We sell aircraft and spare parts online to pilots who fly by video goggles, for filming and for carrying small equipment. We need a 7-inch FPV quadcopter, delivered built and wired, without its battery.

1. We expect to sell 20,000 a year, in the middle of the market. Cost matters, but returns cost us more than a slightly dearer part.
2. It carries 2 kg besides its battery. Full thrust must be at least twice the loaded weight.
3. It runs on our six-cell pack: 22.2 V nominal, 25.2 V full, 8 Ah, 850 g, with a female XT60 plug. It must hover for 10 minutes with the full payload.
4. Over the turning propellers it measures at most 400 mm long and 450 mm wide. With its antenna on, it is at most 200 mm high.
5. It weighs at most 600 g without battery and payload.
6. Common spares must fit: motors with four M3 screws on a 19 mm circle, propellers for an M5 shaft, circuit boards with M3 holes on a 30.5 mm square, 19 mm cameras with M2 side screws, and SMA video antennas.
7. Video is analogue at 5.8 GHz, control is at 915 MHz. The pilot sets the camera by hand anywhere from level to 40 degrees up, and it stays there.
8. Arms get broken. A customer must be able to change one with hand tools, without soldering and without taking out the circuit boards. We want to stock as few kinds of spare as possible.
9. It flies outdoors in dry weather, up to 35 °C.
10. Propellers and antenna must come off for the carton, and the camera lens must arrive unscratched.

**Design reasoning**

**What it has to lift**

1. *Loads.* The aircraft at about 0.5 kg, the 0.85 kg pack and 2 kg of payload make 3.35 kg, or 33 N. Hover asks 8.2 N of each rotor. Twice the weight asks 16.5 N, and I size for 22 N each, 88 N in all. At full thrust the 2.85 kg of pack and payload press on the upper deck with 88 × 2.85 / 3.35 = 75 N.

2. *Motor.* I buy a complete, balanced 2806.5 outrunner of 1300 rpm/V, driving the propeller directly. It gives 60 / (2π × 1300) = 7.35 mN m per ampere: 0.18 N m lasting at 25 A and 0.33 N m at the 45 A peak. Full thrust is estimated at 22,600 rpm and 39 A, or 0.29 N m. Hover needs 0.29 × 8.2 / 22 = 0.11 N m, well inside the lasting rating. The motor's two 684 bearings carry the rotor, and a clip under the lower one takes the thrust.

**Keeping blades off each other and off the body**

3. *Motor pattern.* The motors stand 186 mm apart fore and aft and 230 mm across. The propellers measure 177.7 mm, so their tips pass at 8.3 mm and 52 mm.
   - A square of 186 mm would shorten the arms, but leaves 8 mm between left and right discs. The upper deck lies at blade height and is about 43 mm wide at the nose, so it would be struck.
   - Using the whole permitted outline puts the motors 222 × 272 mm apart. Each arm grows by 28 mm, and its free length of 106 mm becomes 134 mm. It then bends (134 / 106)³ = 2 times as far.

**Arms that a customer can change**

4. *Four loose arms, one shape.* A lower plate with arms in one piece has fewer joints, but one broken arm scraps the frame. I clamp separate arms between two plates. The same arm serves all corners, two of them upside down. Each has two M3 bolts in close 3.1 mm holes, and a notch round one screw of the board stack. The notch opens toward the centre line, so the arm slides out sideways while the boards stay in.

5. *Arm section.* It is 10.8 × 5 mm in 7075-T6. At full thrust the moment at the clamp's edge is 22 × 106 = 2,330 N mm. The section modulus is 45 mm³, which gives 52 MPa. The arm bends by 1.1 mm. Carbon plate would save about 50 g over four arms, but costs more; I keep it in reserve in case the weighing exceeds 600 g. Phenolic laminate is several times less stiff. A pointed guard reaches past each motor.

6. *The clamp.* Thrust bends the arms upward, so the lower plate is in tension and the clamp plate in compression. Two rotors on one side give 2 × 22 × 115 = 5,060 N mm. With 7.25 mm between the plates' middles, that is 700 N. The lower plate is 2.5 mm phenolic laminate, light and insulating. The clamp plate is 2 mm 6061-T6, soft enough for broaching nuts and stiff under the standoffs.

**A deck for battery and payload**

7. *Upper deck.* The pilot's own straps hold pack and payload on a 2 mm EPDM pad, which helps to keep them from sliding. The deck is 2 mm 7075-T6 with triangular windows, on four 20 mm standoffs over the clamp and four 27 mm ones at nose and tail. All 75 N midway along the 72 mm between the short ones give 75 × 72 / 4 = 1,350 N mm. On some 11 mm of metal between windows that is 184 MPa, against a yield of about 500 MPa. Its tie slots are only 3 mm long, which leaves a 1.6 mm web at the edge for the die.

**Electronics in moving air**

8. *Boards.* The speed controller lies below and the flight controller above, on silicone grommets and the 30.5 mm square. The bridges use 40 V transistors, against 25.2 V from a full pack. They lose an estimated 12 W by conduction at 25 A a motor and run some 55 K above the air in the propellers' wash. A closed body would keep out rain, which the brief doesn't ask for, and would stop that air. The sides stay open.

9. *Clearance under the live joints.* The lower board stands 2.9 mm above the clamp plate, which conducts. Joints are trimmed to 1.5 mm, leaving 1.4 mm.

10. *Wiring.* Two 12 AWG leads run from the XT60 plug through a notch in the deck's tail, and are tied to two standoffs. Three 18 AWG wires lie on each arm under cloth tape. An eight-wire harness joins the boards. The camera's three wires have a loop of slack for its tilt.

**Camera and antennas**

11. *Camera.* Two TPU brackets grip the nose standoffs. M2 screws on wave washers hold the camera by friction. The deck stops it at 6 degrees down and 82 degrees up. A push-on cap covers the lens in the carton.

12. *Antennas.* A nylon mount on the tail standoffs holds the SMA jack, leaning back by 18 degrees. A nylon bar under the tail holds the 915 MHz dipole across the aircraft.

**How each piece is made**

- Arms, lower plate and clamp plate: routed from sheet. A 3.1 mm hole is too slender to pierce through a 5 mm arm. The aluminium pieces are anodised black.
- Upper deck: pierced and blanked in a progressive die, which its many windows pay for at this volume. It is tumbled, so that no burr meets leads or straps.
- Pad: cut from self-adhesive rubber by a steel-rule die.
- Standoffs: turned from 6061-T6 and tapped at both ends.
- Propellers, brackets, antenna mount and dipole holder: injection moulded, with draft.
- Boards: FR4, eight layers for the speed controller and six for the flight controller.
- Bought: motors, camera, transmitter, receiver, antennas, capacitor, plug and fasteners.

**Order of assembly**

1. Press eight nuts into the clamp plate. Join it to the lower plate with the four stack screws, half a turn slack.
2. Slide in each arm and bolt it from below. Its inner bolt takes a short standoff. Tighten the stack screws.
3. Fit transmitter, receiver, long standoffs and dipole, then the motors.
4. Solder capacitor and battery leads to the speed controller on the bench, and trim and check the joints. Mount it, solder the motor wires, and tape the arms.
5. Fit flight controller, camera and antenna mount, then close the deck and stick on the pad.
6. Screw on the antenna before applying power. Check the motors' directions, then fit the propellers.

To change an arm, the customer cuts the tape, unscrews the motor and leaves it on its wires, slackens the stack screws and takes out two bolts.

**Check against the brief**

1. Volume: the processes suit 20,000 a year. Cost: not costed; parts, tooling and labour must be priced before release.
2. Payload and thrust: 88 / 33 = 2.7 times the loaded weight by calculation, but for seconds only; to be tested. A limit of 60 A would then leave 50 / 33 = 1.5 times, so twice the weight can't be held for longer. This stays open: the buyer must say whether seconds are enough, or else both plugs and their leads must be rated for 155 × (66 / 88)^(3/2) = 101 A, and motors and speed controller for a lasting 39 × 66 / 88 = 29 A a motor instead of 25 A.
3. Hover: an estimated 32 A from the pack. Using 80 % of 8 Ah gives 6.4 / 32 × 60 = 12 minutes; to be tested. The plug fits.
4. Size: met, 364 × 408 mm and 176 mm high.
5. Mass: estimated at 500 to 570 g against 600 g, wires included; to be weighed. The upper figure would add 2 % to the loaded weight.
6. Spares: met at all five interfaces (19 mm motor circle, M5 shaft, 30.5 mm square, 19 mm camera, SMA), with circuit boards whose holes are 4 mm, to take grommets for M3.
7. Radio bands: met. Tilt range: met. Holding by friction: to be tested.
8. Arm change: met, with one kind of arm.
9. Heat: about 90 °C at the transistors on a 35 °C day, as an estimate; to be tested. In still air, or if full throttle's 30 W lasted, the speed controller would overheat, so it must be given a cut-back by temperature.
10. Carton: met. A nut frees each propeller, the antenna unscrews, and the lens has its cap.

Trade-offs I accept, and points still open:

- Bolt play, blade stretch, motor lean and tolerances could use up most of the 8.3 mm tip gap; I estimate 1.3 mm left at worst. A tolerance sum must confirm that before release, or the motors move apart, for which the permitted length leaves 36 mm.
- Full throttle draws some 155 A, about 39 A a motor, through a plug rated at 60 A, so it is for seconds only. Held longer, it could melt the plug and lose the aircraft, so the flight controller must bring the pack current back to 60 A by itself, which isn't in the model yet. That would leave an estimated 33 × (60 / 32)^(2/3) = 50 N, or 1.5 times the loaded weight, so long climbs would be slower. How many seconds it may wait must be proven before release, by a heating test of the plug.
- There is no fuse; the plug is the only hard disconnect.
- In a crash the aluminium bends and stays bent, and the phenolic plate is weaker than carbon would be.

design.py (build123d, millimetres) builds the pieces and their assembly, and ends with product, the parts list, where each made piece names the folder of its shop programs. Its other words: bodies: what moves as one, the first standing still; joins: how the copies of a body hold; joints: a tree, each at 0 in the pose drawn; holds_by: the pair that keeps a setting, or hand, or load; loose: taken away before the rest moves; stops: copies that meet at the end of a range; cables: drawn only; order: each copy with the way it comes from, and how far; show: about six seconds of the product at work; in_place: wound, tied or threaded where it sits; carries: the load of its use; yearly: how many are made in a year; spec: the ratings, loads, sizes and flows of such a product; drives: what moves each axis; tools: tool points with their payload; balances: it walks, flies, swims or balances. Part 1 of 2:

FILE: design.py
"""7-inch FPV quadcopter, without its battery. x forward, y left, z up."""
import functools
import math

from build123d import *


# ---- Decks
WASHER_T, BOLT_HEAD = 0.5, 3
LOWER_T, ARM_T, CLAMP_T, TOP_T, PAD_T = 2.5, 5, 2, 2, 2
SHORT_POST, POST_D, POST_THREAD = 20, 5, 7
LONG_POST = SHORT_POST + ARM_T + CLAMP_T
LOWER_Z = BOLT_HEAD + WASHER_T
ARM_Z = LOWER_Z + LOWER_T
CLAMP_Z = ARM_Z + ARM_T
DECK_Z = CLAMP_Z + CLAMP_T
TOP_Z = DECK_Z + SHORT_POST
M3_HOLE, M2_HOLE, PRESS_NUT_HOLE = 3.2, 2.2, 4.2
CLOSE_HOLE = 3.1  # the screws locate an arm, as dowels do
PRESS_NUT_D, PRESS_NUT_SHANK = 5.56, 1.5  # standard KF2-M3 broaching nut, made for laminates and aluminium
WINDOW_R = 1.1

# ---- Hole patterns: the copy on the left, or front left
NOSE_POST, MID_POST, TAIL_POST = (69, 15.5), (36, 10), (-85.5, 10)
ARM_BOLT = (26, 19)
STACK = 30.5  # standard 30.5 x 30.5 M3 board stack
STACK_BOLT = (STACK / 2, STACK / 2)
VTX_X, VTX_HOLES = -58.5, 20  # standard 20 x 20 M2 transmitter pattern

# ---- Outlines: (x, y, corner radius), the left half from nose to tail
ROOT_EAR = [(42, 21.5, 2), (29.5, 29, 2), (14, 18.5, 22)]
LOWER_EDGE = [(86, 13, 5), (77, 21, 8), (67.5, 22, 6), (61, 17, 5), (45, 17, 3), *ROOT_EAR,
              *[(-x, y, r) for x, y, r in ROOT_EAR[::-1]], (-46, 14, 4), (-70, 14, 10), (-78, 15.5, 10), (-88.5, 15.5, 4), (-92, 10, 4)]
CLAMP_EDGE = [(41, 15, 10), *ROOT_EAR]
COAX_HOLE = 3.2
WAIST = [(-27, 14, 3), (-31, 16.3, 3), (-39, 16.3, 3), (-43, 14, 5)]
TOP_EDGE = [(69, 7, 6), (79, 10, 2), (76, 19.5, 6), (67.5, 22.3, 6), (59, 14.5, 5), (42, 14.5, 4), (38.5, 16, 4), (32, 16, 3), (29, 14, 3),
            *WAIST, (-67, 10, 3), (-77, 14.8, 2), (-88, 14.8, 4), (-91, 10, 3), (-90, 5.5, 1), (-81, 5.5, 3)]
TRUSS_INNER = [(1.5, 1.5), (12.3, 1.5), (1.5, 10.5)]
TRUSS_OUTER = [(16.5, 2), (27, 10.8), (6, 10.8)]
TRUSS_END = [(20.7, 1.5), (36.5, 1.5), (28.6, 8.1)]
TAIL_WINDOW = [(-39.5, 0), (-42, 7.3), (-65, 4.7), (-65, -4.7), (-42, -7.3)]
NOSE_WINDOW = [(59, 2), (66, 2.8), (66.5, 7), (59, 8.3)]
STRAP_SLOT_X, STRAP_SLOT = 44.5, (14, 2.6)
TIE_SLOTS_X, TIE_SLOT_Y, TIE_SLOT = (48, 54, 60), 11.4, (3, 2)  # short enough to leave the die its web at the edge
SPARE_JACK_X, SPARE_JACK_D, SPARE_JACK_SCREWS = -74.5, 5, 6.1
PAD_EDGE = [(19, 0, 1), (30.5, 10, 1), (30, 14, 1), *WAIST, (-67, 10, 1), (-67, 4.5, 1), (-42, 7.3, 1), (-39.5, 0, 1)]
PAD_SCREW_HOLE = 6.2

# ---- Arms: x outward from the motor's axis
MOTOR_X, MOTOR_Y, ARM_ANGLE = 93, 115, 58  # the blade tips keep room for the play of the arms in their drilled holes
ARM_HALF = 5.4
MOTOR_PCD, CLIP_HOLE = 19, 8  # standard motor foot, four M3 on a 19 circle
ARM_HEAD = [(20, 6, 12), (12, 7.5, 3), (9.5, 10.6, 3), (4.5, 10.6, 3), (0, 8, 4), (-4.5, 10.6, 3), (-9.5, 10.6, 3), (-13, 7, 4), (-21, ARM_HALF, 20)]
ARM_TIP, ARM_NECK = (27.5, 0, 3), -103
NOTCH, NOTCH_MOUTH = 1.55, 12.5  # half width; open toward the centre line, so that an arm slides sideways on and off its stack screw while the boards stay in
ROOT_GAP = 0.04  # left and right roots butt on the centre line
ARM_NOTCH = [(STACK / 2 - NOTCH, NOTCH_MOUTH, 1), (STACK / 2 - NOTCH, STACK / 2 + NOTCH, 1.52), (STACK / 2 + NOTCH, STACK / 2 + NOTCH, 1.52), (STACK / 2 + NOTCH, ROOT_GAP / 2, 2)]
ARM_ROOT = [(20, 21.5, 10), (11, 18.8, 2), (11, NOTCH_MOUTH, 1), *ARM_NOTCH, (35, ROOT_GAP / 2, 2), (41, 7, 4)]  # in the frame
GUARD_WINDOW, GUARD_R = [(13.5, -4.4), (24, 0), (13.5, 4.4)], 1.6
WRAP_FROM, WRAP_TO, WRAP_T = -23, -96, 0.3
PHASE_D, PHASE_PITCH = 2.3, 2.4  # 18 AWG

# ---- Motor 2806.5, bought complete and balanced: z from the arm's top
FOOT_T, FOOT_HUB, LUG_W, FOOT_D = 3.2, 16, 6.4, 25.4
STATOR_D, STATOR_H, STATOR_BORE, STATOR_Z, TEETH = 28, 6.5, 12, 5.4, 12
YOKE_D, SHOE_D, TOOTH_W, SLOT_GAP, END_TURN = 15.4, 26, 2.4, 1.6, 1.6
STATOR_SEAT_D, TUBE_H = 14, 13
BEARING_BORE, BEARING_D, BEARING_W, INNER_RING_D, SHIELD_D = 4, 9, 4, 5.6, 7.8  # 684
PRELOAD_GAP = 0.5  # a wave washer, 0.9 high when free, takes up the end play and lifts the shaft against its clip, as thrust does
BELL_D, RING_BORE, RING_Z, RING_H = 33.4, 31.6, 3.6, 9.3
POLES, AIR_GAP, MAGNET_H, MAGNET_ARC = 14, 0.25, 7, 21
COMB_H, COMB_PLAY = 2, 0.1  # teeth on the cap space the magnets; their play is in degrees
RIM_Z, RIM_H, RIM_R, RIM_BORE, SPIGOT_H = RING_Z + RING_H, 2.1, 1.3, 29.6, 0.9
MAGNET_Z, COMB_Z = RIM_Z - SPIGOT_H - MAGNET_H, RIM_Z - SPIGOT_H - COMB_H
HUB_Z, SEAT_Z, BELL_HUB_D = TUBE_H + 1.2, 19, 12
SERRATIONS, SERRATION_H = 18, 0.3  # on the propeller's seat and under its nut; they bite into the hub
SPOKE_ROOT_Z, SPOKES, SPOKE_W, SPOKE_ARCH, VENT_R = 17.4, 6, 1.4, (10.5, 17, 12), 1.2
SHAFT_D, SHAFT_BORE, COLLAR_D = 5, 2, 6.5  # standard M5 propeller shaft
SHAFT_END, SHAFT_TOP, THREAD_Z = -1.8, 33.5, 24
CLIP_GROOVE, CLIP_D, CLIP_T = 3.2, 7, 0.6  # DIN 6799
BOOT_END = -19

# ---- Propeller 7 x 3.7 x 3: rows of radius, trailing edge, leading edge, rise from one to the other, thickness, thickness of the trailing edge
HUB_D, HUB_H, HUB_BORE, BLADES = 13.5, 7.5, 5.05, 3  # a solid hub, with a close fit on the standard M5 propeller shaft
BLADE_Z, CAMBER, ROOT_BLEND = 3.4, 0.025, 1
CONING = 0.9  # the blades rise by this angle, so that their pull outward cancels the bending by thrust
BLADE = [(3, -4.1, 5, 1.2, 4.8, 2.8), (7, -4.2, 5.2, 2.3, 4.5, 2), (11, -4.9, 6.2, 4, 3.9, 1.3), (16, -6.4, 8.6, 5.5, 3, 0.7), (23, -7.4, 10.7, 6, 2.2, 0.4),
         (30, -7.8, 11.4, 5.9, 1.9, 0.3), (38, -7.6, 11.2, 5.4, 1.7, 0.3), (46, -7.2, 10.7, 4.8, 1.5, 0.3), (54, -6.7, 10, 4.2, 1.4, 0.3), (62, -6.1, 9.2, 3.6, 1.3, 0.3),
         (70, -5.4, 8.2, 3, 1.3, 0.3), (77, -4.8, 7.2, 2.4, 1.3, 0.3), (82, -4.3, 6.3, 2, 1.3, 0.3), (86, -3.9, 5, 1.6, 1.3, 0.3), (88.8, -3.5, 1.6, 0.9, 1.3, 0.3)]
BLADE_WALL = 1.2  # the mould fills no thinner wall, so a blade keeps this much until it tapers to its trailing edge
# Rows of the share of the chord behind the nose, of the thickness, and of the wall
AEROFOIL = [(0, 0, 0), (0.02, 0.6, 0), (0.08, 0.93, 1), (0.18, 1, 1), (0.32, 1, 1), (0.55, 0.83, 1), (0.8, 0.44, 1), (0.9, 0.23, 1), (0.96, 0.09, 0.76), (1, 0, 0)]
NUT_H = 6

# ---- Boards
BOARD_T, GROMMET_HOLE, GROMMET_D, GROMMET_LIP, PRESS_NUT_T, NUT_T = 1.6, 4, 6, 1.4, 1.5, 2.4
GROMMET_SQUEEZE = 0.2  # of each lip, by the nuts
ESC_Z = DECK_Z + PRESS_NUT_T + GROMMET_LIP
FC_Z = ESC_Z + BOARD_T + 2 * GROMMET_LIP + NUT_T
ESC_EDGE = [(21, 20, 3), (15.5, 20, 1), (14.5, 22.5, 1), (-14.5, 22.5, 1), (-15.5, 20, 1), (-20, 20, 3), (-20, 10.5, 1), (-27, 9.5, 1.5)]
FC_SIZE = 38
PHASE_PAD_PITCH, PHASE_PAD_Y = 4.7, 20.2
BATTERY_PAD, BATTERY_HOLE, CAPACITOR_PAD = (-23.5, 4.5), 3.6, (19, 8.5)
SIGNAL_PAD_PITCH, SIGNAL_PAD_Y = 2, -17.3
CAPACITOR_X, CAPACITOR_D, CAPACITOR_L = 30, 12.5, 20

# ---- Camera and its brackets
CAMERA_X, CAMERA_Z, CAMERA_W, CAMERA_TILT, TILT_ENDS = 75, 22.5, 19, 9, (-6, 82)  # standard 19 mm micro camera
LENS_D, LENS_END, CAP_D, CAP_BORE, CAP_L, CAP_WALL = 16, 19, 19.5, 15.7, 5, 1.2
LOCK_RING_X, LOCK_RING_W, LOCK_RING_D, LOCK_RING_FLUTES, CAP_FLUTES = 7, 2.5, 14.8, 20, 10
CHEEK_T, SLEEVE_D, DRAFT = 2.5, 10, 1
CHEEK = [(64, ARM_Z, 0), (71.5, ARM_Z, 2), (82.5, 15, 5), (82.5, 25, 6), (77, TOP_Z, 2), (64, TOP_Z, 0)]
SLEEVE_WINDOW_X, SLEEVE_WINDOW_Z = 70.5, (12.5, 27.5)
SPARE_PIVOT, CHEEK_SLOT = (74.6, 17), ((78, 22.8), (79.6, 20.6), 1.4)

# ---- Tail
MOUNT_H, MOUNT_WALL, SLEEVE_BORE = 8, 2.5, POST_D - 0.1
JACK_X, JACK_Z, JACK_LEAN, SMA_D, SMA_PITCH, SMA_HEX = -100, 30.5, 18, 6.35, 0.706, 8  # SMA bulkhead jack, 1/4-36
JACK_HOLE, JACK_POCKET = 6.4, 8.05  # a close bore, and a hexagon that keeps the jack from turning
JACK_WASHER_D, LOCK_WASHER_D, LOCK_WASHER_T, LOCK_TEETH = 10.2, 9.5, 0.4, 8
MOUNT_EDGE = [(-91, 5.5, 2), (-81, 5.5, 4.4), (-81, 14.5, 4.4), (-89, 14.5, 5), (-107.5, 5, 4)]
MOUNT_CORE = [(-101.5, 5.9, 0.6), (-92.6, 5.9, 1.5), (-90, 8, 1.5), (-90, 11.8, 0.8)]  # cored from below
STEM = [(-110.6, 62), (-116, 81.5), (-120, 107), (-121, 132), (-119.8, 154)]  # x and z of the antenna's stem
STEM_D, HEAD_D, HEAD_H, NECK_D, NECK_H, HEAD_LEAN = 3.3, 26, 10, 14, 11.5, 4
DIPOLE_X, DIPOLE_SPAN, DIPOLE_D, DIPOLE_BODY = -77.5, 156, 1.6, (3.2, 14, 2.2)
HOLDER_BAR, HOLDER_EAR_T = (6.4, 36), 1.5
SPACER_D = 4.5  # the tail screws clamp through these sleeves, not through the nylon
VTX_SIZE, VTX_FOOT, VTX_BOARD_T = (32, 30, 8), 2, 1.6
RECEIVER_X, RECEIVER = -86, (11, 12, 3.2)
PLUG_AT, PLUG_WAY, PLUG_ACROSS = (-97.5, -12.5, 54), (-0.72, -0.12, 0.68), (0.38, 0.76, 0.54)
PLUG_W, PLUG_T, PLUG_L, SHROUD_L, PIN_PITCH, LEAD_OFFSET = 15.5, 8, 14.5, 9.5, 7.2, 3  # XT60 male
SHROUD_LATCH = (5.5, 0.8, 1.2)  # a tongue of the shroud catches in each side of the plug's flange
LEAD_D, WIRE_D, BEND = 4.2, 0.9, 3.05  # cables bend at this many diameters
TIE_W, TIE_T, CAMERA_TIE_Z = 2.5, 0.9, 28  # strain relief of the battery and camera leads
HARNESS_PLUG, SOCKET_SETBACK = (2, 9, 2.8), 0.7  # JST SHR-08V: only the grip that stands out of its socket

UP = (Align.CENTER, Align.CENTER, Align.MIN)
DOWN = (Align.CENTER, Align.CENTER, Align.MAX)


def pair(x, y):
    return [(x, y), (x, -y)]


def four(x, y):
    return pair(x, y) + pair(-x, y)


def both_sides(half):
    """The whole outline from its left half."""
    return half + [(x, -y, r) for x, y, r in half[::-1] if y]


def rounded(corners, radius=0, plane=Plane.XY):
    """A polygon whose corners have their own radius, or else the common one."""
    with BuildSketch() as sketch:
        with BuildLine():
            Polyline(*[c[:2] for c in corners], close=True)
        make_face()
        for x, y, *own in corners:
            if r := own[0] if own else radius:
                fillet(sketch.vertices().sort_by_distance((x, y, 0))[0], r)
    face = sketch.face()
    return plane * (face if face.normal_at().Z > 0 else -face)


def turned(profile):
    """A half section of (radius, z), to revolve about z."""
    return rounded(profile, plane=Plane.XZ)


def inset(corners, by):
    """An outline that runs anticlockwise, moved inward: the narrow end of a drafted wall."""
    moved = []
    for before, (x, y, r), after in zip(corners[-1:] + corners, corners, corners[1:] + corners[:1]):
        a, b = (Vector(x, y) - Vector(before[:2])).normalized(), (Vector(after[:2]) - Vector(x, y)).normalized()
        shift = (a + b).rotate(Axis.Z, 90) * (by / (1 + a.dot(b)))
        moved.append((x + shift.X, y + shift.Y, r and r - math.copysign(by, a.cross(b).Z)))
    return moved


def flipped(corners, sx, sy):
    return [(sx * x, sy * y, *r) for x, y, *r in corners]


def on_arm(x, y):
    """A point of the frame, in the coordinates of the front left arm."""
    return tuple(Vector(x - MOTOR_X, y - MOTOR_Y).rotate(Axis.Z, -ARM_ANGLE))[:2]


def truss_windows(ends):
    """The triangles of the top deck; ends: whether the front pair of end triangles is included."""
    return [flipped(t, sx, sy) for t in (TRUSS_INNER, TRUSS_OUTER, TRUSS_END) for sx in (1, -1) for sy in (1, -1) if ends or t is not TRUSS_END or sx < 0]


VTX_SCREWS = [(VTX_X + x, y) for x, y in four(VTX_HOLES / 2, VTX_HOLES / 2)]
END_POSTS = pair(*NOSE_POST) + pair(*TAIL_POST)
PRESS_NUTS = four(*ARM_BOLT) + four(*STACK_BOLT)


# ---------------------------------------------------------------- Frame
def make_lower_plate():
    with BuildPart() as plate:
        extrude(rounded(both_sides(LOWER_EDGE)), LOWER_T)
        with Locations(*END_POSTS, *four(*STACK_BOLT)):
            Hole(M3_HOLE / 2)
        with Locations(*four(*MID_POST), *four(*ARM_BOLT)):
            Hole(CLOSE_HOLE / 2)
        with Locations(*VTX_SCREWS):
            Hole(M2_HOLE / 2)
        with Locations((DIPOLE_X, 0)):
            Hole(COAX_HOLE / 2)
    return plate.part


def make_clamp_plate():
    with BuildPart() as plate:
        extrude(rounded(both_sides(CLAMP_EDGE + flipped(CLAMP_EDGE[::-1], -1, 1))), CLAMP_T)
        with Locations(*four(*MID_POST)):
            Hole(CLOSE_HOLE / 2)
        with Locations(*PRESS_NUTS):
            Hole(PRESS_NUT_HOLE / 2)
    return plate.part


def make_top_plate():
    with BuildPart() as plate:
        extrude(rounded(both_sides(TOP_EDGE)), TOP_T)
        for window in (*truss_windows(True), TAIL_WINDOW, NOSE_WINDOW, flipped(NOSE_WINDOW, 1, -1)):
            extrude(rounded(window, WINDOW_R), TOP_T, mode=Mode.SUBTRACT)
        with BuildSketch():
            with Locations((STRAP_SLOT_X, 0)):
                SlotOverall(*STRAP_SLOT, rotation=90)
            with Locations(*[p for x in TIE_SLOTS_X for p in pair(x, TIE_SLOT_Y)]):
                SlotOverall(*TIE_SLOT, rotation=90)
        extrude(amount=TOP_T, mode=Mode.SUBTRACT)
        with Locations(*END_POSTS, *four(*MID_POST)):
            Hole(M3_HOLE / 2)
        with Locations((SPARE_JACK_X, 0)):
            Hole(SPARE_JACK_D / 2)
        with Locations(*pair(SPARE_JACK_X, SPARE_JACK_SCREWS)):
            Hole(M2_HOLE / 2)
    return plate.part


def make_battery_pad():
    with BuildPart() as pad:
        extrude(rounded(both_sides(PAD_EDGE)), PAD_T)
        for window in truss_windows(False):
            extrude(rounded(window, WINDOW_R), PAD_T, mode=Mode.SUBTRACT)
        with Locations(*pair(-MID_POST[0], MID_POST[1])):
            Hole(PAD_SCREW_HOLE / 2)
    return pad.part


def make_arm():
    """One arm serves all four corners: two of them lie upside down."""
    root = [(*on_arm(x, y), r) for x, y, r in ARM_ROOT]
    edge = [ARM_TIP, *ARM_HEAD, (ARM_NECK - 5, ARM_HALF, 12), *root, (ARM_NECK - 4, -ARM_HALF, 12), *flipped(ARM_HEAD[::-1], 1, -1)]
    with BuildPart() as arm:
        extrude(rounded(edge), ARM_T)
        extrude(rounded(GUARD_WINDOW, GUARD_R), ARM_T, mode=Mode.SUBTRACT)
        Hole(CLIP_HOLE / 2)
        with Locations(*PolarLocations(MOTOR_PCD / 2, 4, 45), *[on_arm(*p) for p in (MID_POST, ARM_BOLT)]):
            Hole(CLOSE_HOLE / 2)
    return arm.part


def standoff(length):
    with BuildPart() as post:
        Cylinder(POST_D / 2, length, align=UP)
        chamfer(post.edges().filter_by(GeomType.CIRCLE), 0.3)
        Hole(1.25)  # tapping drill, right through
        Cylinder(1.5, POST_THREAD, align=UP, mode=Mode.SUBTRACT)
        with Locations((0, 0, length)):
            Cylinder(1.5, POST_THREAD, align=DOWN, mode=Mode.SUBTRACT)
    return post.part


def make_short_standoff():
    return standoff(SHORT_POST)


def make_long_standoff():
    return standoff(LONG_POST)


def make_arm_wrap():
    """Cloth tape round an arm and its three wires."""
    crown = (PHASE_PITCH + 1, ARM_T + PHASE_D + 0.1)
    inside = [(ARM_HALF, 0), (ARM_HALF, ARM_T), crown]
    section = rounded(inside + flipped(inside[::-1], -1, 1), plane=Plane.YZ.offset(WRAP_TO))
    with BuildPart() as wrap:
        extrude(Face(section.outer_wire().offset_2d(WRAP_T)), WRAP_FROM - WRAP_TO, dir=(1, 0, 0))
        extrude(section, WRAP_FROM - WRAP_TO, dir=(1, 0, 0), mode=Mode.SUBTRACT)
    return wrap.part


# ---------------------------------------------------------------- Mouldings
CHEEK_Y = CAMERA_W / 2
SLOPE = math.tan(math.radians(DRAFT))
CORE_SLOPE = math.tan(math.radians(0.5))


def make_left_camera_bracket():
    """A sleeve for the nose standoff and a cheek for the camera, in the frame's coordinates. It leaves the mould along y."""
    x, y = NOSE_POST
    inner = Plane.XZ.offset(-CHEEK_Y)
    depth = y + SLEEVE_D / 2 - CHEEK_Y
    foot = SLEEVE_D / 2 + depth * SLOPE
    with BuildPart() as bracket:
        extrude(rounded([(x - foot, CHEEK_Y, 0), (x + foot, CHEEK_Y, 0), (x + SLEEVE_D / 2, CHEEK_Y + depth, 4.9), (x - SLEEVE_D / 2, CHEEK_Y + depth, 4.9)], plane=Plane.XY.offset(ARM_Z)), LONG_POST)
        extrude(rounded(CHEEK, plane=inner), CHEEK_T, dir=(0, 1, 0))
        ends = [(CHEEK_Y, ARM_Z), (CHEEK_Y + depth + 1, ARM_Z + depth * SLOPE), (CHEEK_Y + depth + 1, TOP_Z - depth * SLOPE), (CHEEK_Y, TOP_Z)]
        extrude(rounded(ends, plane=Plane.YZ.offset(x - SLEEVE_D)), 3 * SLEEVE_D, mode=Mode.INTERSECT)
        with BuildSketch(inner.offset(-CHEEK_T)):
            with Locations((SLEEVE_WINDOW_X, SLEEVE_WINDOW_Z[0])):
                Rectangle(SLEEVE_D, SLEEVE_WINDOW_Z[1] - SLEEVE_WINDOW_Z[0], align=Align.MIN)
        extrude(amount=-depth, taper=-DRAFT, mode=Mode.SUBTRACT)
        add(bracket_bore(), mode=Mode.SUBTRACT)
        with BuildSketch(inner):
            with Locations((CAMERA_X, CAMERA_Z), SPARE_PIVOT):
                Circle(M2_HOLE / 2)
            SlotArc(Edge.make_line(*CHEEK_SLOT[:2]), CHEEK_SLOT[2])
        extrude(amount=-CHEEK_T, mode=Mode.SUBTRACT)
    return bracket.part


def bracket_bore(past=0):
    """Two tapered cores that meet in the middle, where the sleeve grips the standoff."""
    half, middle = LONG_POST / 2 + past, ARM_Z + LONG_POST / 2
    tight = POST_D / 2 - 0.1
    with BuildPart() as bore:
        with Locations((*NOSE_POST, middle)):
            Cone(tight, tight + half * CORE_SLOPE, half, align=UP)
            Cone(tight + half * CORE_SLOPE, tight, half, align=DOWN)
    return bore.part


def make_right_camera_bracket():
    with BuildPart() as bracket:
        add(mirror(make_left_camera_bracket(), Plane.XZ, mode=Mode.PRIVATE))
    return bracket.part


JACK = Pos(JACK_X, 0, JACK_Z) * Rot(0, -JACK_LEAN, 0)
MOUNT_Z = TOP_Z - MOUNT_H


def mount_outside():
    edge = both_sides(MOUNT_EDGE)
    with BuildPart() as body:
        loft([rounded(edge, plane=Plane.XY.offset(MOUNT_Z)), rounded(inset(edge, MOUNT_H * SLOPE), plane=Plane.XY.offset(TOP_Z))], ruled=True)
        split(bisect_by=Plane(JACK), keep=Keep.BOTTOM)
    return body.part


def mount_moulding():
    """The hexagon's front and side flats follow the jack; the rear two drop straight, to leave the mould."""
    floor = Plane(JACK).offset(-MOUNT_WALL)
    with BuildSketch(floor) as pocket:
        RegularPolygon(JACK_POCKET / 2, 6, major_radius=False)
    with BuildPart() as mount:
        add(mount_outside())
        for way in (-floor.z_dir, (0, 0, -1)):
            extrude(pocket.sketch, MOUNT_H, dir=way, mode=Mode.SUBTRACT)
        with BuildPart(mode=Mode.SUBTRACT):
            loft([rounded(inset(MOUNT_CORE, z * SLOPE), plane=Plane.XY.offset(MOUNT_Z + z)) for z in (0, MOUNT_H - MOUNT_WALL)], ruled=True)
            split(bisect_by=floor, keep=Keep.BOTTOM)
            mirror(about=Plane.XZ)
        with Locations(*[(*p, MOUNT_Z) for p in pair(*TAIL_POST)]):
            Cone(SLEEVE_BORE / 2 - 0.1, SLEEVE_BORE / 2 - 0.1 - MOUNT_H * CORE_SLOPE, MOUNT_H, align=UP, mode=Mode.SUBTRACT)
            Cone(POST_D / 2 + 0.4, POST_D / 2 - 0.4, 0.8, align=UP, mode=Mode.SUBTRACT)
    return mount.part


def make_antenna_mount():
    """Two sleeves for the tail standoffs and a leaning seat for the SMA jack, in the frame's coordinates. The three bores are drilled."""
    with BuildPart() as mount:
        add(mount_moulding())
        with Locations(JACK):
            Hole(JACK_HOLE / 2, MOUNT_WALL + 0.5)
        with Locations(*[(*p, MOUNT_Z) for p in pair(*TAIL_POST)]):
            Hole(SLEEVE_BORE / 2)
    return mount.part


def holder_outside():
    with BuildPart() as body:
        with BuildSketch():
            with Locations((DIPOLE_X, 0)):
                RectangleRounded(*HOLDER_BAR, 1.5)
        extrude(amount=-LOWER_Z, taper=3)
        with BuildSketch():
            with Locations(*pair(TAIL_POST[0] + 1.5, TAIL_POST[1])):
                RectangleRounded(11, 8, 3)
        extrude(amount=-HOLDER_EAR_T, taper=3)
        fillet(body.edges(Select.NEW).filter_by_position(Axis.Z, -LOWER_Z, -0.1), 0.6)
    return body.part


def make_dipole_holder():
    """A grooved bar under the tail, with an ear for each rear screw; z = 0 lies on the plate, and the bar hangs below."""
    width, length, depth = DIPOLE_BODY
    with BuildPart() as holder:
        add(holder_outside())
        with Locations((DIPOLE_X, 0, 0)):
            Box(DIPOLE_D + 0.2, HOLDER_BAR[1], depth - 0.1, align=DOWN, mode=Mode.SUBTRACT)
            Box(width + 0.2, length + 0.2, depth + 0.1, align=DOWN, mode=Mode.SUBTRACT)
        with Locations(*pair(*TAIL_POST)):
            Hole(SPACER_D / 2 + 0.1)
    return holder.part


def blade_line(row, t, hand):
    """The middle of a blade's thickness, from the trailing edge (t = 0) to the leading edge (t = 1)."""
    radius, trailing, leading, rise = row[:4]
    chord = leading - trailing
    middle = BLADE_Z + (radius - HUB_D / 2) * math.tan(math.radians(CONING))
    return Vector(radius, hand * (trailing + t * chord), middle + (t - 0.5) * rise + 4 * CAMBER * chord * t * (1 - t))


def blade_section(row, hand):
    """A cambered aerofoil with a round nose, that tapers to a fine, rounded trailing edge."""
    thickness, tail = row[4:]
    skin = [(-1, *station) for station in AEROFOIL[:0:-1]] + [(1, *station) for station in AEROFOIL]
    points = []
    for side, back, share, wall in skin:
        height = max(share * thickness + (1 - share) * tail * back, wall * BLADE_WALL)
        points.append(blade_line(row, 1 - back, hand) + Vector(0, 0, side * height / 2))
    foil = Edge.make_spline(points, parameters=[side * math.sqrt(back) for side, back, *_ in skin])
    edge = Edge.make_spline([foil @ 1, foil @ 0], tangents=[(foil % end) * 1.5 * tail for end in (1, 0)], parameters=[0, 1], scale=False)
    return Wire([foil, edge])


def propeller_outside(hand):
    """hand: 1 turns anticlockwise seen from above, -1 clockwise."""
    blade = Solid.make_loft([blade_section(row, hand) for row in BLADE])
    with BuildPart() as prop:
        Cone(HUB_D / 2, HUB_D / 2 - HUB_H * CORE_SLOPE, HUB_H, align=UP, rotation=(0, 0, 66 * hand))
        with PolarLocations(0, BLADES):
            add(blade, clean=False)
        fillet(prop.edges(Select.NEW), ROOT_BLEND)
    return prop.part


@functools.cache
def propeller(hand):
    with BuildPart() as prop:
        add(propeller_outside(hand))
        Hole(HUB_BORE / 2)
    return prop.part


def make_ccw_propeller():
    return propeller(1)


def make_cw_propeller():
    return propeller(-1)


# ---------------------------------------------------------------- Motor
def foot_outline():
    with BuildSketch() as foot:
        Circle(FOOT_HUB / 2)
        for angle in (45, -45):
            SlotOverall(FOOT_D, LUG_W, rotation=angle)
        fillet([v for v in foot.vertices() if abs(math.hypot(v.X, v.Y) - FOOT_HUB / 2) < 0.01 and min(abs(v.X), abs(v.Y)) > 1], 2.2)
    return foot.sketch


BASE_PROFILE = [(BEARING_D / 2, 0), (FOOT_D / 2 + 1, 0), (FOOT_D / 2 + 1, FOOT_T), (STATOR_SEAT_D / 2, FOOT_T), (STATOR_SEAT_D / 2, STATOR_Z),
                (STATOR_BORE / 2, STATOR_Z), (STATOR_BORE / 2, TUBE_H), (BEARING_D / 2, TUBE_H), (BEARING_D / 2, TUBE_H - BEARING_W),
                (SHIELD_D / 2, TUBE_H - BEARING_W), (SHIELD_D / 2, BEARING_W), (BEARING_D / 2, BEARING_W)]


def make_motor_base():
    with BuildPart() as base:
        revolve(turned(BASE_PROFILE), Axis.Z)
        extrude(foot_outline(), TUBE_H, mode=Mode.INTERSECT)
        with PolarLocations(MOTOR_PCD / 2, 4, 45):
            Cylinder(1.5, FOOT_T, align=UP, mode=Mode.SUBTRACT)
    return base.part


RIM_TOP = RIM_Z + RIM_H
BELL_TOP = [(BELL_HUB_D / 2, SEAT_Z), (BELL_HUB_D / 2, SPOKE_ROOT_Z), SPOKE_ARCH, (RIM_BORE / 2, RIM_TOP), (BELL_D / 2, RIM_TOP, RIM_R), (BELL_D / 2, RIM_Z)]
BELL_UNDER = [(RING_BORE / 2, RIM_Z), (RING_BORE / 2, COMB_Z), (RIM_BORE / 2, COMB_Z), (RIM_BORE / 2, HUB_Z), (SHAFT_D / 2, HUB_Z), (SHAFT_D / 2, SEAT_Z)]


def serration():
    """One of the radial grooves of a face that grips the propeller, about the x axis."""
    with BuildPart() as groove:
        for radius in (SHAFT_D / 2 + 0.5, BELL_HUB_D / 2 + 0.2):
            half = math.pi * radius / SERRATIONS - 0.12
            with BuildSketch(Plane.YZ.offset(radius)):
                Polygon((-half, 0), (0, -SERRATION_H), (half, 0), (0, SERRATION_H), align=None)
        loft(ruled=True)
    return groove.part


def bell_vent():
    """The opening between two spokes, about the x axis."""
    with BuildSketch() as vents:
        Circle(RIM_BORE / 2 - 0.2)
        Circle(BELL_HUB_D / 2 + 0.4, mode=Mode.SUBTRACT)
        with PolarLocations(0, SPOKES, 180 / SPOKES):
            Rectangle(BELL_D, SPOKE_W, align=(Align.MIN, Align.CENTER), mode=Mode.SUBTRACT)
    with BuildSketch() as vent:
        add(vents.faces().sort_by(Axis.X)[-1])
        fillet(vent.vertices(), VENT_R)
    return vent.sketch


def make_bell_cap():
    with BuildPart() as pocket:
        revolve(turned([(STATOR_D / 2, 0), (BELL_D / 2, 0), (BELL_D / 2, MAGNET_H), (STATOR_D / 2, MAGNET_H)]), Axis.Z, MAGNET_ARC + 2 * COMB_PLAY)
    with BuildPart() as cap:
        revolve(turned(BELL_TOP + BELL_UNDER), Axis.Z)
        with BuildSketch():
            with PolarLocations(0, SPOKES):
                add(bell_vent())
        extrude(amount=SEAT_Z, mode=Mode.SUBTRACT)
        with Locations((0, 0, MAGNET_Z)), PolarLocations(0, POLES, -COMB_PLAY):
            add(pocket.part, mode=Mode.SUBTRACT)
        with Locations((0, 0, SEAT_Z)), PolarLocations(0, SERRATIONS):
            add(serration(), mode=Mode.SUBTRACT)
    return cap.part


def tube(outer, bore, height):
    with BuildPart() as ring:
        Cylinder(outer / 2, height, align=UP)
        Hole(bore / 2)
    return ring.part


def make_flux_ring():
    return tube(BELL_D, RING_BORE, RING_H)


JOURNAL, CLIP_Z, COLLAR_Z = BEARING_BORE, -CLIP_T, TUBE_H + PRELOAD_GAP
SHAFT_LOWER = [(JOURNAL / 2 - 0.3, SHAFT_END), (JOURNAL / 2, SHAFT_END + 0.3), (JOURNAL / 2, CLIP_Z), (CLIP_GROOVE / 2, CLIP_Z), (CLIP_GROOVE / 2, 0.05),
               (JOURNAL / 2, 0.05), (JOURNAL / 2, COLLAR_Z), (COLLAR_D / 2, COLLAR_Z)]
SHAFT_UPPER = [(COLLAR_D / 2, HUB_Z), (SHAFT_D / 2, HUB_Z), (SHAFT_D / 2, SHAFT_TOP - 0.5), (SHAFT_D / 2 - 0.5, SHAFT_TOP)]


def make_motor_shaft():
    with BuildPart() as shaft:
        revolve(turned([(0, SHAFT_END), *SHAFT_LOWER, *SHAFT_UPPER, (0, SHAFT_TOP)]), Axis.Z)
        Hole(SHAFT_BORE / 2)
    return shaft.part


@functools.cache
def make_stator_core():
    with BuildPart() as core:
        with BuildSketch(Plane.XY.offset(STATOR_Z)):
            Circle(STATOR_D / 2)
            Circle(SHOE_D / 2, mode=Mode.SUBTRACT)
            with PolarLocations(SHOE_D / 2, TEETH, 180 / TEETH):
                Rectangle(4, SLOT_GAP, mode=Mode.SUBTRACT)
            with PolarLocations(0, TEETH):
                Rectangle(SHOE_D / 2 + 0.3, TOOTH_W, align=(Align.MIN, Align.CENTER))
            Circle(YOKE_D / 2)
            Circle(STATOR_BORE / 2, mode=Mode.SUBTRACT)
        extrude(amount=STATOR_H)
    return core.part


def make_stator_winding():
    """Twelve coils, and the wires that cross from one to the next under the yoke."""
    middle = STATOR_Z + STATOR_H / 2
    with BuildPart() as coil:
        for radius, width, turn in ((YOKE_D / 2 + 0.1, 3.8, END_TURN - 0.5), (SHOE_D / 2 - 0.5, 6, END_TURN)):
            with BuildSketch(Plane.YZ.offset(radius)):
                with Locations((0, middle)):
                    RectangleRounded(width, STATOR_H + 2 * turn, 1.5)
        loft()
        with Locations((0, 0, middle)):
            Box(STATOR_D, TOOTH_W, STATOR_H, mode=Mode.SUBTRACT)
    with BuildPart() as winding:
        with Locations((0, 0, STATOR_Z - 1.1)):
            add(tube(YOKE_D + 2, YOKE_D - 0.6, 0.8))
        with PolarLocations(0, TEETH):
            add(coil.part)
    return winding.part


def make_lead_boot():
    """Shrink sleeve over the joints of winding and phase wires."""
    with BuildPart() as boot:
        with BuildSketch(Plane.YZ.offset(BOOT_END)):
            with Locations((0, 1.3)):
                RectangleRounded(3 * PHASE_PITCH + 0.3, 2.6, 1.1)
        extrude(amount=-BOOT_END - SHOE_D / 2 + 2.2)
        with Locations((-SHOE_D / 2 + 1.2, 0, 2)):
            Box(1.4, 2.4, STATOR_Z - END_TURN - 2, align=UP)
    return boot.part


def make_magnet():
    inner, outer = STATOR_D / 2 + AIR_GAP, RING_BORE / 2
    with BuildPart() as magnet:
        revolve(turned([(inner, 0), (outer, 0), (outer, MAGNET_H), (inner, MAGNET_H)]), Axis.Z, MAGNET_ARC)
    return magnet.part


def make_bearing_inner():
    return tube(INNER_RING_D, BEARING_BORE, BEARING_W)


def make_bearing_outer():
    inner, shield, outer, w = INNER_RING_D / 2 + 0.05, SHIELD_D / 2, BEARING_D / 2, BEARING_W
    with BuildPart() as ring:
        revolve(turned([(inner, 0.3), (shield, 0.3), (shield, 0), (outer, 0), (outer, w), (shield, w), (shield, w - 0.3), (inner, w - 0.3)]), Axis.Z)
    return ring.part


def make_bearing_wave_washer():
    return tube(INNER_RING_D, BEARING_BORE + 0.1, PRELOAD_GAP)  # drawn as the room that it fills


def make_shaft_clip():
    with BuildPart() as clip:
        with BuildSketch():
            Circle(CLIP_D / 2)
            Circle(CLIP_GROOVE / 2, mode=Mode.SUBTRACT)
            Polygon((0, -1.4), (2, -1.4), (4, -2.2), (4, 2.2), (2, 1.4), (0, 1.4), align=None, mode=Mode.SUBTRACT)
        extrude(amount=CLIP_T)
    return clip.part


# ---------------------------------------------------------------- Boards
def board(outline):
    with BuildPart() as pcb:
        extrude(outline, BOARD_T)
        with Locations(*four(*STACK_BOLT)):
            Hole(GROMMET_HOLE / 2)
    return pcb.part


def make_speed_controller():
    with BuildPart() as pcb:
        add(board(rounded(both_sides(ESC_EDGE))))
        with Locations(*pair(*BATTERY_PAD)):
            Hole(BATTERY_HOLE / 2)
    return pcb.part


def make_flight_controller():
    half = FC_SIZE / 2
    return board(rounded(both_sides([(half, half, 3.5), (-half, half, 3.5)])))


def make_grommet():
    lip, neck, free = GROMMET_D / 2, GROMMET_HOLE / 2, GROMMET_LIP + GROMMET_SQUEEZE
    top = BOARD_T + free
    with BuildPart() as grommet:
        revolve(turned([(1.5, -free), (lip, -free, 0.5), (lip, 0), (neck, 0), (neck, BOARD_T), (lip, BOARD_T), (lip, top, 0.5), (1.5, top)]), Axis.Z)
    return grommet.part


def make_capacitor():
    r = CAPACITOR_D / 2
    with BuildPart() as can:
        revolve(turned([(0, 0), (r, 0, 0.8), (r, 2), (r - 0.5, 2.7), (r, 3.4), (r, CAPACITOR_L, 0.8), (r - 1.5, CAPACITOR_L), (r - 1.5, CAPACITOR_L - 0.2), (0, CAPACITOR_L - 0.2)]), Axis.Z)
    return can.part


def make_solder_joint():
    """The tinned end of a phase wire on its pad, with its solder."""
    with BuildPart() as joint:
        Box(2.8, 3.4, 2.2, align=UP)
        fillet(joint.edges().filter_by_position(Axis.Z, 0.5, 3), 1.2)
    return joint.part


# ---------------------------------------------------------------- Camera, radio and plug
def make_camera():
    """The lens looks along x; the origin lies on the side screws."""
    with BuildPart() as camera:
        with Locations((-3.5, 0, 0)):
            Box(13, CAMERA_W, CAMERA_W)
        chamfer(camera.edges().filter_by(Axis.X), 1.5)
        lens = [(3, 0), (3, 6.5), (LOCK_RING_X, 6.5), (LOCK_RING_X, 6), (11, 6), (12.5, LENS_D / 2), (LENS_END, LENS_D / 2), (LENS_END, 5.5), (LENS_END - 1.5, 5.5), (LENS_END - 1.5, 0)]
        revolve(rounded(lens), Axis.X)
        with BuildSketch(Plane.YZ.offset(LOCK_RING_X)):
            Circle(LOCK_RING_D / 2)
            with PolarLocations(LOCK_RING_D / 2 + 0.3, LOCK_RING_FLUTES):
                Circle(0.7, mode=Mode.SUBTRACT)
        extrude(amount=LOCK_RING_W)
        with Locations((-10.8, 0, 5)):
            Box(1.6, 7, 3)  # socket of the video lead
        for side in (1, -1):
            with Locations(Plane.XZ.offset(side * (CAMERA_W / 2 - 2))):
                Cylinder(1, 4, mode=Mode.SUBTRACT)
    return camera.part


def make_camera_lens():
    with BuildPart() as lens:
        with BuildSketch():
            with BuildLine():
                Polyline((LENS_END - 0.2, 0), (LENS_END - 1.5, 0), (LENS_END - 1.5, 5.5), (LENS_END - 1.2, 5.5))
                RadiusArc((LENS_END - 1.2, 5.5), (LENS_END - 0.2, 0), 15.6)
            make_face()
        revolve(axis=Axis.X)
    return lens.part


def make_lens_cap():
    front, back = LENS_END + CAP_WALL, LENS_END + CAP_WALL - CAP_L
    with BuildPart() as cap:
        revolve(rounded([(front, 0), (front, CAP_D / 2, 0.8), (back, CAP_D / 2), (back, CAP_BORE / 2), (LENS_END, CAP_BORE / 2), (LENS_END, 0)]), Axis.X)
        with BuildSketch(Plane.YZ.offset(back)):
            with PolarLocations(CAP_D / 2 + 1.4, CAP_FLUTES):
                Circle(2)
        extrude(amount=CAP_L, mode=Mode.SUBTRACT)
    return cap.part


VTX_SOCKET, VTX_COAX_Y = (5, 10.5), -4


def make_video_transmitter():
    """The red heat sink, which covers the board."""
    length, width, height = VTX_SIZE
    with BuildPart() as sink:
        with BuildSketch(Plane.XY.offset(VTX_FOOT + VTX_BOARD_T)):
            RectangleRounded(length, width, 2)
        extrude(amount=height - VTX_BOARD_T)
        chamfer(sink.edges().group_by(Axis.Z)[-1], 1.2)
        with Locations((3, -0.5, VTX_FOOT + height)):
            with GridLocations(0, 2.4, 1, 5):
                Box(18, 1.2, 2, mode=Mode.SUBTRACT)
        with Locations((*VTX_SOCKET, VTX_FOOT + height)):
            Box(3, 6, 2, mode=Mode.SUBTRACT)  # socket of the supply and video lead
    return sink.part


def make_transmitter_board():
    with BuildPart() as pcb:
        with BuildSketch(Plane.XY.offset(VTX_FOOT)):
            RectangleRounded(*VTX_SIZE[:2], 2)
        extrude(amount=VTX_BOARD_T)
        with Locations(*four(VTX_HOLES / 2, VTX_HOLES / 2)):
            Cylinder(2, VTX_FOOT, align=UP)
            Hole(1)
    return pcb.part


def make_receiver():
    with BuildPart() as receiver:
        Box(*RECEIVER, align=UP)
        fillet(receiver.edges().filter_by(Axis.X), 0.8)
    return receiver.part


def make_dipole():
    """T antenna of the receiver: two wires along y, with sleeved tips."""
    wire, tip, half = DIPOLE_D / 2, DIPOLE_BODY[2] / 2, DIPOLE_SPAN / 2
    side = [(tip, half), (tip, half - 13), (wire, half - 14)]
    with BuildPart() as dipole:
        revolve(rounded([(0, half), *side, *flipped(side[::-1], 1, -1), (0, -half)]), Axis.Y)
        Box(*DIPOLE_BODY)
    return dipole.part


def hexagon(across, height, z=0):
    with BuildPart() as nut:
        with BuildSketch(Plane.XY.offset(z)):
            RegularPolygon(across / 2, 6, major_radius=False)
        extrude(amount=height)
        flat, tip = across / 2, across * 0.6
        edge = (tip - flat) * 0.6
        revolve(turned([(0, z), (flat, z), (tip, z + edge), (tip, z + height - edge), (flat, z + height), (0, z + height)]), Axis.Z, mode=Mode.INTERSECT)
    return nut.part


JACK_NUT_T, JACK_THREAD, SMA_PLUG_Z, SMA_PLUG_H = 1.8, 7.5, 3, 8


def make_antenna_jack():
    with BuildPart() as jack:
        add(hexagon(SMA_HEX, 2, -MOUNT_WALL - 2))
        revolve(turned([(0, -11), (1.6, -11), (1.6, -6.5), (2.6, -6.5), (2.6, -MOUNT_WALL - 1), (SMA_D / 2, -MOUNT_WALL - 1), (SMA_D / 2, JACK_THREAD), (0, JACK_THREAD)]), Axis.Z)
    return jack.part


def make_jack_washer():
    return tube(JACK_WASHER_D, JACK_HOLE, WASHER_T)


def make_jack_lock_washer():
    with BuildPart() as washer:
        add(tube(LOCK_WASHER_D, JACK_HOLE, LOCK_WASHER_T))
        with PolarLocations(JACK_HOLE / 2, LOCK_TEETH):
            Box(1.4, 1.1, LOCK_WASHER_T, align=UP, mode=Mode.SUBTRACT)
    return washer.part


def make_jack_nut():
    with BuildPart() as nut:
        add(hexagon(SMA_HEX, JACK_NUT_T))
        Hole(SMA_D / 2)
    return nut.part


def make_antenna_plug():
    with BuildPart() as plug:
        add(hexagon(SMA_HEX, SMA_PLUG_H - 2, SMA_PLUG_Z + 2))
        with Locations((0, 0, SMA_PLUG_Z)):
            Cylinder(SMA_HEX / 2 - 0.1, 2, align=UP)
            Cylinder(SMA_D / 2, JACK_THREAD - SMA_PLUG_Z, align=UP, mode=Mode.SUBTRACT)
    return plug.part


def make_video_antenna():
    """A mushroom head on a stem of semi-rigid coax, in the frame's coordinates."""
    foot = JACK * Pos(0, 0, SMA_PLUG_Z + SMA_PLUG_H)
    head = Pos(STEM[-1][0], 0, STEM[-1][1]) * Rot(0, HEAD_LEAN, 0)
    crown = NECK_H + HEAD_H
    with BuildPart() as cap:
        revolve(turned([(0, -7), (STEM_D / 2 + 0.2, -7), (2.6, -4), (2.6, 0), (NECK_D / 2 - 0.5, 0, 2), (NECK_D / 2, NECK_H), (HEAD_D / 2, NECK_H, 1.5), (HEAD_D / 2, crown, 2), (0, crown)]), Axis.Z)
    with BuildPart() as antenna:
        with BuildLine():
            stem = Spline((foot * Pos(0, 0, 3)).position, *[(x, 0, z) for x, z in STEM], tangents=(Plane(foot).z_dir, Plane(head).z_dir))
        with BuildSketch(Plane(foot).offset(3)):
            Circle(STEM_D / 2)
        sweep(path=stem)
        with Locations(foot):
            Cylinder(2.4, 7, align=UP)
        with Locations(head):
            add(cap.part)
    return antenna.part


def plug_section(grow, z):
    """The XT60's keyed section: two corners are cut off."""
    w, t = PLUG_W / 2 + grow, PLUG_T / 2 + grow
    return rounded(both_sides([(w, t, 0.5), (2.6 - w, t, 0.5), (-w, t - 2.6, 0.5)]), plane=Plane.XY.offset(z))


def shroud_latches():
    with BuildPart() as latches:
        with Locations(*[(x, y, SHROUD_L) for x, y in pair(1, PLUG_T / 2 - 0.1)]):
            Box(*SHROUD_LATCH, align=UP)
    return latches.part


def make_battery_plug():
    with BuildPart() as plug:
        extrude(plug_section(0, SHROUD_L), PLUG_L)
        extrude(plug_section(0.3, SHROUD_L), SHROUD_LATCH[2])
        add(shroud_latches(), mode=Mode.SUBTRACT)
        extrude(plug_section(-0.8, SHROUD_L + PLUG_L - 8), 8, mode=Mode.SUBTRACT)
    return plug.part


def make_plug_shroud():
    with BuildPart() as shroud:
        loft([plug_section(-0.9, 0), plug_section(0.3, SHROUD_L)])
        add(shroud_latches())
        with Locations(*[(side * LEAD_OFFSET, 0) for side in (1, -1)]):
            Hole(LEAD_D / 2 + 0.1)
    return shroud.part


def make_plug_pin():
    with BuildPart() as pin:
        Cylinder(1.75, 7, align=UP)
        fillet(pin.edges().sort_by(Axis.Z)[-1], 0.8)
        with Locations((0, 0, 7)):
            Box(0.4, 4, 10, mode=Mode.SUBTRACT)
    return pin.part


def cable_tie(width, height):
    """Pulled aslant round a standoff, which stands on the origin, and the wires that pass it on the side of +y."""
    reach, slope = width + 0.5, (height + TIE_W) / POST_D
    with BuildPart() as tie:
        with BuildSketch():
            with Locations((0, reach / 2)):
                SlotCenterToCenter(reach, POST_D + 2 * TIE_T, rotation=90)
                SlotCenterToCenter(reach, POST_D, rotation=90, mode=Mode.SUBTRACT)
        extrude(amount=10, both=True)
        slant = [(x, slope * x + side * TIE_W / 2) for x, side in ((-POST_D, -1), (POST_D, -1), (POST_D, 1), (-POST_D, 1))]
        extrude(rounded(slant, plane=Plane.XZ), 10, both=True, mode=Mode.INTERSECT)
        with Locations((0, -POST_D / 2 - 1.7, 0)):
            Box(4, 3, 4, rotation=(0, -math.degrees(math.atan(slope)), 0))
    return tie.part


def make_battery_lead_tie():
    return cable_tie(LEAD_D, LEAD_D)


def make_camera_lead_tie():
    return cable_tie(3 * WIRE_D, 2 * WIRE_D)


def make_harness_plug():
    with BuildPart() as plug:
        Box(*HARNESS_PLUG, align=(Align.MIN, Align.CENTER, Align.MIN))
    return plug.part


# ---------------------------------------------------------------- Fasteners
def screw(d, length, head, key):
    """head: its half section from the rim up; key: the socket's size across flats."""
    top = head[-1][1]
    with BuildPart() as bolt:
        revolve(turned([(0, -length), (d * 0.38, -length), (d / 2, d * 0.12 - length), (d / 2, 0), *head, (0, top)]), Axis.Z)
        with BuildSketch(Plane.XY.offset(top)):
            RegularPolygon(key / 2, 6, major_radius=False)
        extrude(amount=-0.55 * top, mode=Mode.SUBTRACT)
    return bolt.part


def cap_screw(d, length):
    head_d, key = {2: (3.8, 1.5), 3: (5.5, 2.5)}[d]
    return screw(d, length, [(head_d / 2, 0), (head_d / 2, 0.9 * d), (head_d / 2 - 0.08 * d, d)], key)


def button_screw(length):
    return screw(3, length, [(2.85, 0), (2.85, 0.3), (2.1, 1.3, 2), (1.25, 1.65)], 2)


def make_nylon_nut():
    with BuildPart() as nut:
        add(hexagon(5.5, NUT_T))
        Hole(1.5)
    return nut.part


def make_press_nut():
    knurl = PRESS_NUT_HOLE / 2 + 0.04  # its teeth are 4.68 across and cut their own way
    with BuildPart() as nut:
        revolve(turned([(1.5, -PRESS_NUT_SHANK), (knurl, -PRESS_NUT_SHANK), (knurl, 0), (PRESS_NUT_D / 2, 0), (PRESS_NUT_D / 2, PRESS_NUT_T), (1.5, PRESS_NUT_T)]), Axis.Z)
    return nut.part

def make_propeller_nut():
    with BuildPart() as nut:
        add(hexagon(8, 3.6, 0.8))
        revolve(turned([(0, 0), (5.8, 0), (5.8, 0.7), (3.85, 1.6), (3.85, NUT_H, 1), (0, NUT_H)]), Axis.Z)
        Hole(SHAFT_D / 2)
        with PolarLocations(0, SERRATIONS):
            add(serration(), mode=Mode.SUBTRACT)
    return nut.part


# ---------------------------------------------------------------- Places
# name, side along x and y, hand (1 anticlockwise), angle of a blade
CORNERS = [("rear right", -1, -1, -1, 105), ("front right", 1, -1, 1, 77), ("rear left", -1, 1, 1, 16), ("front left", 1, 1, -1, 42)]
FLIP = Rot(180, 0, 0)
MOTORS = [Pos(sx * MOTOR_X, sy * MOTOR_Y, CLAMP_Z) * Rot(0, 0, sy * (90 - sx * (90 - ARM_ANGLE))) for _, sx, sy, _, _ in CORNERS]
ARMS = [m * (Pos(0, 0, -ARM_T) if sx == sy else FLIP) for m, (_, sx, sy, _, _) in zip(MOTORS, CORNERS)]
ROTORS = [Pos(sx * MOTOR_X, sy * MOTOR_Y, CLAMP_Z) * Rot(0, 0, angle) for _, sx, sy, _, angle in CORNERS]
BEARINGS_Z = (0, TUBE_H - BEARING_W)
CAMERA = Pos(CAMERA_X, 0, CAMERA_Z) * Rot(0, -CAMERA_TILT, 0)
CAMERA_PIVOTS = [CAMERA * Rot(-90 * side, 0, 0) * Pos(0, 0, CHEEK_Y + CHEEK_T) for side in (1, -1)]
PLUG = Plane(PLUG_AT, z_dir=PLUG_WAY, x_dir=Vector(PLUG_ACROSS).project_to_plane(Plane((0, 0, 0), z_dir=PLUG_WAY))).location
PHASE_PADS = [(sx * (k + 0.5) * PHASE_PAD_PITCH, sy * PHASE_PAD_Y) for _, sx, sy, _, _ in CORNERS for k in range(3)]
SIGNAL_PADS = [((k - 5) * SIGNAL_PAD_PITCH, SIGNAL_PAD_Y) for k in range(11)]  # from the rear: receiver 4, transmitter 4, camera 3
ESC_TOP, FC_TOP, CAPACITOR_Z = ESC_Z + BOARD_T, FC_Z + BOARD_T, DECK_Z + CAPACITOR_D / 2
LEAD_Z = ESC_TOP + LEAD_D / 2
HARNESS_PLUGS = [Pos(ESC_EDGE[0][0] - SOCKET_SETBACK, 0, ESC_TOP), Pos(FC_SIZE / 2 - SOCKET_SETBACK, 0, FC_TOP)]


def at(points, z):
    return [Pos(x, y, z) for x, y in points]


if __name__ == "__main__":
    arm, wrap, short_post, long_post = make_arm(), make_arm_wrap(), make_short_standoff(), make_long_standoff()
    base, core, winding, boot = make_motor_base(), make_stator_core(), make_stator_winding(), make_lead_boot()
    cap, ring, shaft, magnet, clip = make_bell_cap(), make_flux_ring(), make_motor_shaft(), make_magnet(), make_shaft_clip()
    inner, outer, prop_nut, press_nut = make_bearing_inner(), make_bearing_outer(), make_propeller_nut(), make_press_nut()
    grommet, joint, pin, washer = make_grommet(), make_solder_joint(), make_plug_pin(), tube(7, 3.2, WASHER_T)
    button, m2_5, m2_6, wave_washer, nylon_nut = button_screw(8), cap_screw(2, 5), cap_screw(2, 6), tube(4.5, M2_HOLE, WASHER_T), make_nylon_nut()
    bolt_12, bolt_16, bolt_25 = cap_screw(3, 12), cap_screw(3, 16), cap_screw(3, 25)
    assembly = Compound(children=[
        Pos(0, 0, LOWER_Z) * make_lower_plate(),  # Lower plate-1
        *[place * arm for place in ARMS],  # Arm
        Pos(0, 0, CLAMP_Z) * make_clamp_plate(),  # Clamp plate-1
        Pos(0, 0, TOP_Z) * make_top_plate(),  # Top plate-1
        Pos(0, 0, TOP_Z + TOP_T) * make_battery_pad(),  # Battery pad-1
        *[place * short_post for place in at(four(*MID_POST), DECK_Z)],  # Short standoff
        *[place * long_post for place in at(END_POSTS, ARM_Z)],  # Long standoff
        *[place * press_nut for place in at(PRESS_NUTS, DECK_Z)],  # Press nut
        *[place * washer for place in at(four(*ARM_BOLT) + four(*MID_POST), BOLT_HEAD)],  # Bolt washer
        *[place * FLIP * bolt_12 for place in at(four(*ARM_BOLT), BOLT_HEAD)],  # Arm bolt, thread lock
        *[place * FLIP * bolt_16 for place in at(four(*MID_POST), BOLT_HEAD)],  # Standoff bolt, thread lock
        *[place * FLIP * button for place in at(pair(*NOSE_POST), LOWER_Z) + at(pair(*TAIL_POST), LOWER_Z - HOLDER_EAR_T)],  # Lower screw, thread lock
        *[place * button for place in at(END_POSTS + four(*MID_POST), TOP_Z + TOP_T)],  # Top screw, thread lock
        *[place * Pos(0, 0, -ARM_T) * wrap for place in MOTORS],  # Arm wrap
        *[place * base for place in MOTORS],  # Motor base
        *[place * core for place in MOTORS],  # Stator core
        *[place * winding for place in MOTORS],  # Stator winding
        *[place * boot for place in MOTORS],  # Lead boot
        *[place * Pos(0, 0, z) * outer for place in MOTORS for z in BEARINGS_Z],  # Bearing outer ring
        *[place * Pos(0, 0, z) * inner for place in ROTORS for z in BEARINGS_Z],  # Bearing inner ring
        *[place * Rot(0, 0, 45 + 90 * k) * Pos(MOTOR_PCD / 2, 0, -ARM_T) * FLIP * button for place in MOTORS for k in range(4)],  # Motor screw, thread lock
        *[place * Pos(0, 0, TUBE_H) * make_bearing_wave_washer() for place in ROTORS],  # Bearing wave washer
        *[place * shaft for place in ROTORS],  # Motor shaft
        *[place * cap for place in ROTORS],  # Bell cap
        *[place * Pos(0, 0, RING_Z) * ring for place in ROTORS],  # Flux ring
        *[place * Rot(0, 0, 360 * k / POLES) * Pos(0, 0, MAGNET_Z) * magnet for place in ROTORS for k in range(POLES)],  # Magnet
        *[place * Pos(0, 0, CLIP_Z) * clip for place in ROTORS],  # Shaft clip
        *[place * Pos(0, 0, SEAT_Z) * make_cw_propeller() for place, corner in zip(ROTORS, CORNERS) if corner[3] < 0],  # CW propeller
        *[place * Pos(0, 0, SEAT_Z) * make_ccw_propeller() for place, corner in zip(ROTORS, CORNERS) if corner[3] > 0],  # CCW propeller
        *[place * Pos(0, 0, SEAT_Z + HUB_H) * prop_nut for place in ROTORS],  # Propeller nut
        *[place * FLIP * bolt_25 for place in at(four(*STACK_BOLT), LOWER_Z)],  # Stack screw, thread lock
        Pos(0, 0, ESC_Z) * make_speed_controller(),  # Speed controller-1
        Pos(0, 0, FC_Z) * make_flight_controller(),  # Flight controller-1
        *[place * grommet for z in (ESC_Z, FC_Z) for place in at(four(*STACK_BOLT), z)],  # Grommet
        *[place * nylon_nut for z in (ESC_TOP, FC_TOP) for place in at(four(*STACK_BOLT), z + GROMMET_LIP)],  # Nylon nut
        *[place * joint for place in at(PHASE_PADS, ESC_TOP)],  # Phase wire end
        Pos(CAPACITOR_X, 0, CAPACITOR_Z) * Rot(0, 90, 0) * make_capacitor(),  # Capacitor-1
        Location() * make_left_camera_bracket(),  # Left camera bracket-1
        Location() * make_right_camera_bracket(),  # Right camera bracket-1
        CAMERA * make_camera(),  # Camera-1
        CAMERA * make_camera_lens(),  # Camera lens-1
        CAMERA * make_lens_cap(),  # Lens cap-1
        *[place * wave_washer for place in CAMERA_PIVOTS],  # Camera wave washer
        *[place * Pos(0, 0, WASHER_T) * m2_6 for place in CAMERA_PIVOTS],  # Camera screw
        Pos(VTX_X, 0, ARM_Z) * make_video_transmitter(),  # Video transmitter-1
        Pos(VTX_X, 0, ARM_Z) * make_transmitter_board(),  # Transmitter board-1
        *[place * FLIP * m2_5 for place in at(VTX_SCREWS, LOWER_Z)],  # Transmitter screw, thread lock
        Pos(RECEIVER_X, 0, ARM_Z) * make_receiver(),  # Receiver-1
        Pos(DIPOLE_X, 0, LOWER_Z - DIPOLE_BODY[2] / 2) * make_dipole(),  # Dipole antenna-1
        Pos(0, 0, LOWER_Z) * make_dipole_holder(),  # Dipole holder-1
        *[place * tube(SPACER_D, M3_HOLE, HOLDER_EAR_T) for place in at(pair(*TAIL_POST), LOWER_Z - HOLDER_EAR_T)],  # Tail spacer
        Location() * make_antenna_mount(),  # Antenna mount-1
        JACK * make_antenna_jack(),  # Antenna jack-1
        JACK * make_jack_washer(),  # Jack washer-1
        JACK * Pos(0, 0, WASHER_T) * make_jack_lock_washer(),  # Jack lock washer-1
        JACK * Pos(0, 0, WASHER_T + LOCK_WASHER_T) * make_jack_nut(),  # Jack nut-1
        JACK * make_antenna_plug(),  # Antenna plug-1
        Location() * make_video_antenna(),  # Video antenna-1
        PLUG * make_battery_plug(),  # Battery plug-1
        PLUG * make_plug_shroud(),  # Plug shroud-1
        *[PLUG * Pos(side * PIN_PITCH / 2, 0, SHROUD_L + PLUG_L - 8) * pin for side in (1, -1)],  # Plug pin
        *[place * make_harness_plug() for place in HARNESS_PLUGS],  # Harness plug
        *[Pos(x, y, LEAD_Z) * Rot(0, 0, 180 * (y > 0)) * make_battery_lead_tie() for x, y in pair(-MID_POST[0], MID_POST[1])],  # Battery lead tie
        Pos(MID_POST[0], -MID_POST[1], CAMERA_TIE_Z) * make_camera_lead_tie(),  # Camera lead tie-1
    ])


# ---------------------------------------------------------------- Product
def copies(name, count, first=1):
    return [f"{name}-{k}" for k in range(first, first + count)]


def put(names, way, travel=40):
    return {"put": [names] if isinstance(names, str) else names, "from": list(way), "travel": travel}


def female(d, pitch, start, end):
    return {"male": False, "d": d, "pitch": pitch, "from": list(start), "to": list(end)}


def made(folder, material, finish, **more):
    return {"folder": folder, "material": material, "finish": finish, **more}


def bought(name, finish, material, grams, **more):
    return {"bought": name, "finish": finish, "material": material, "grams": grams, **more}
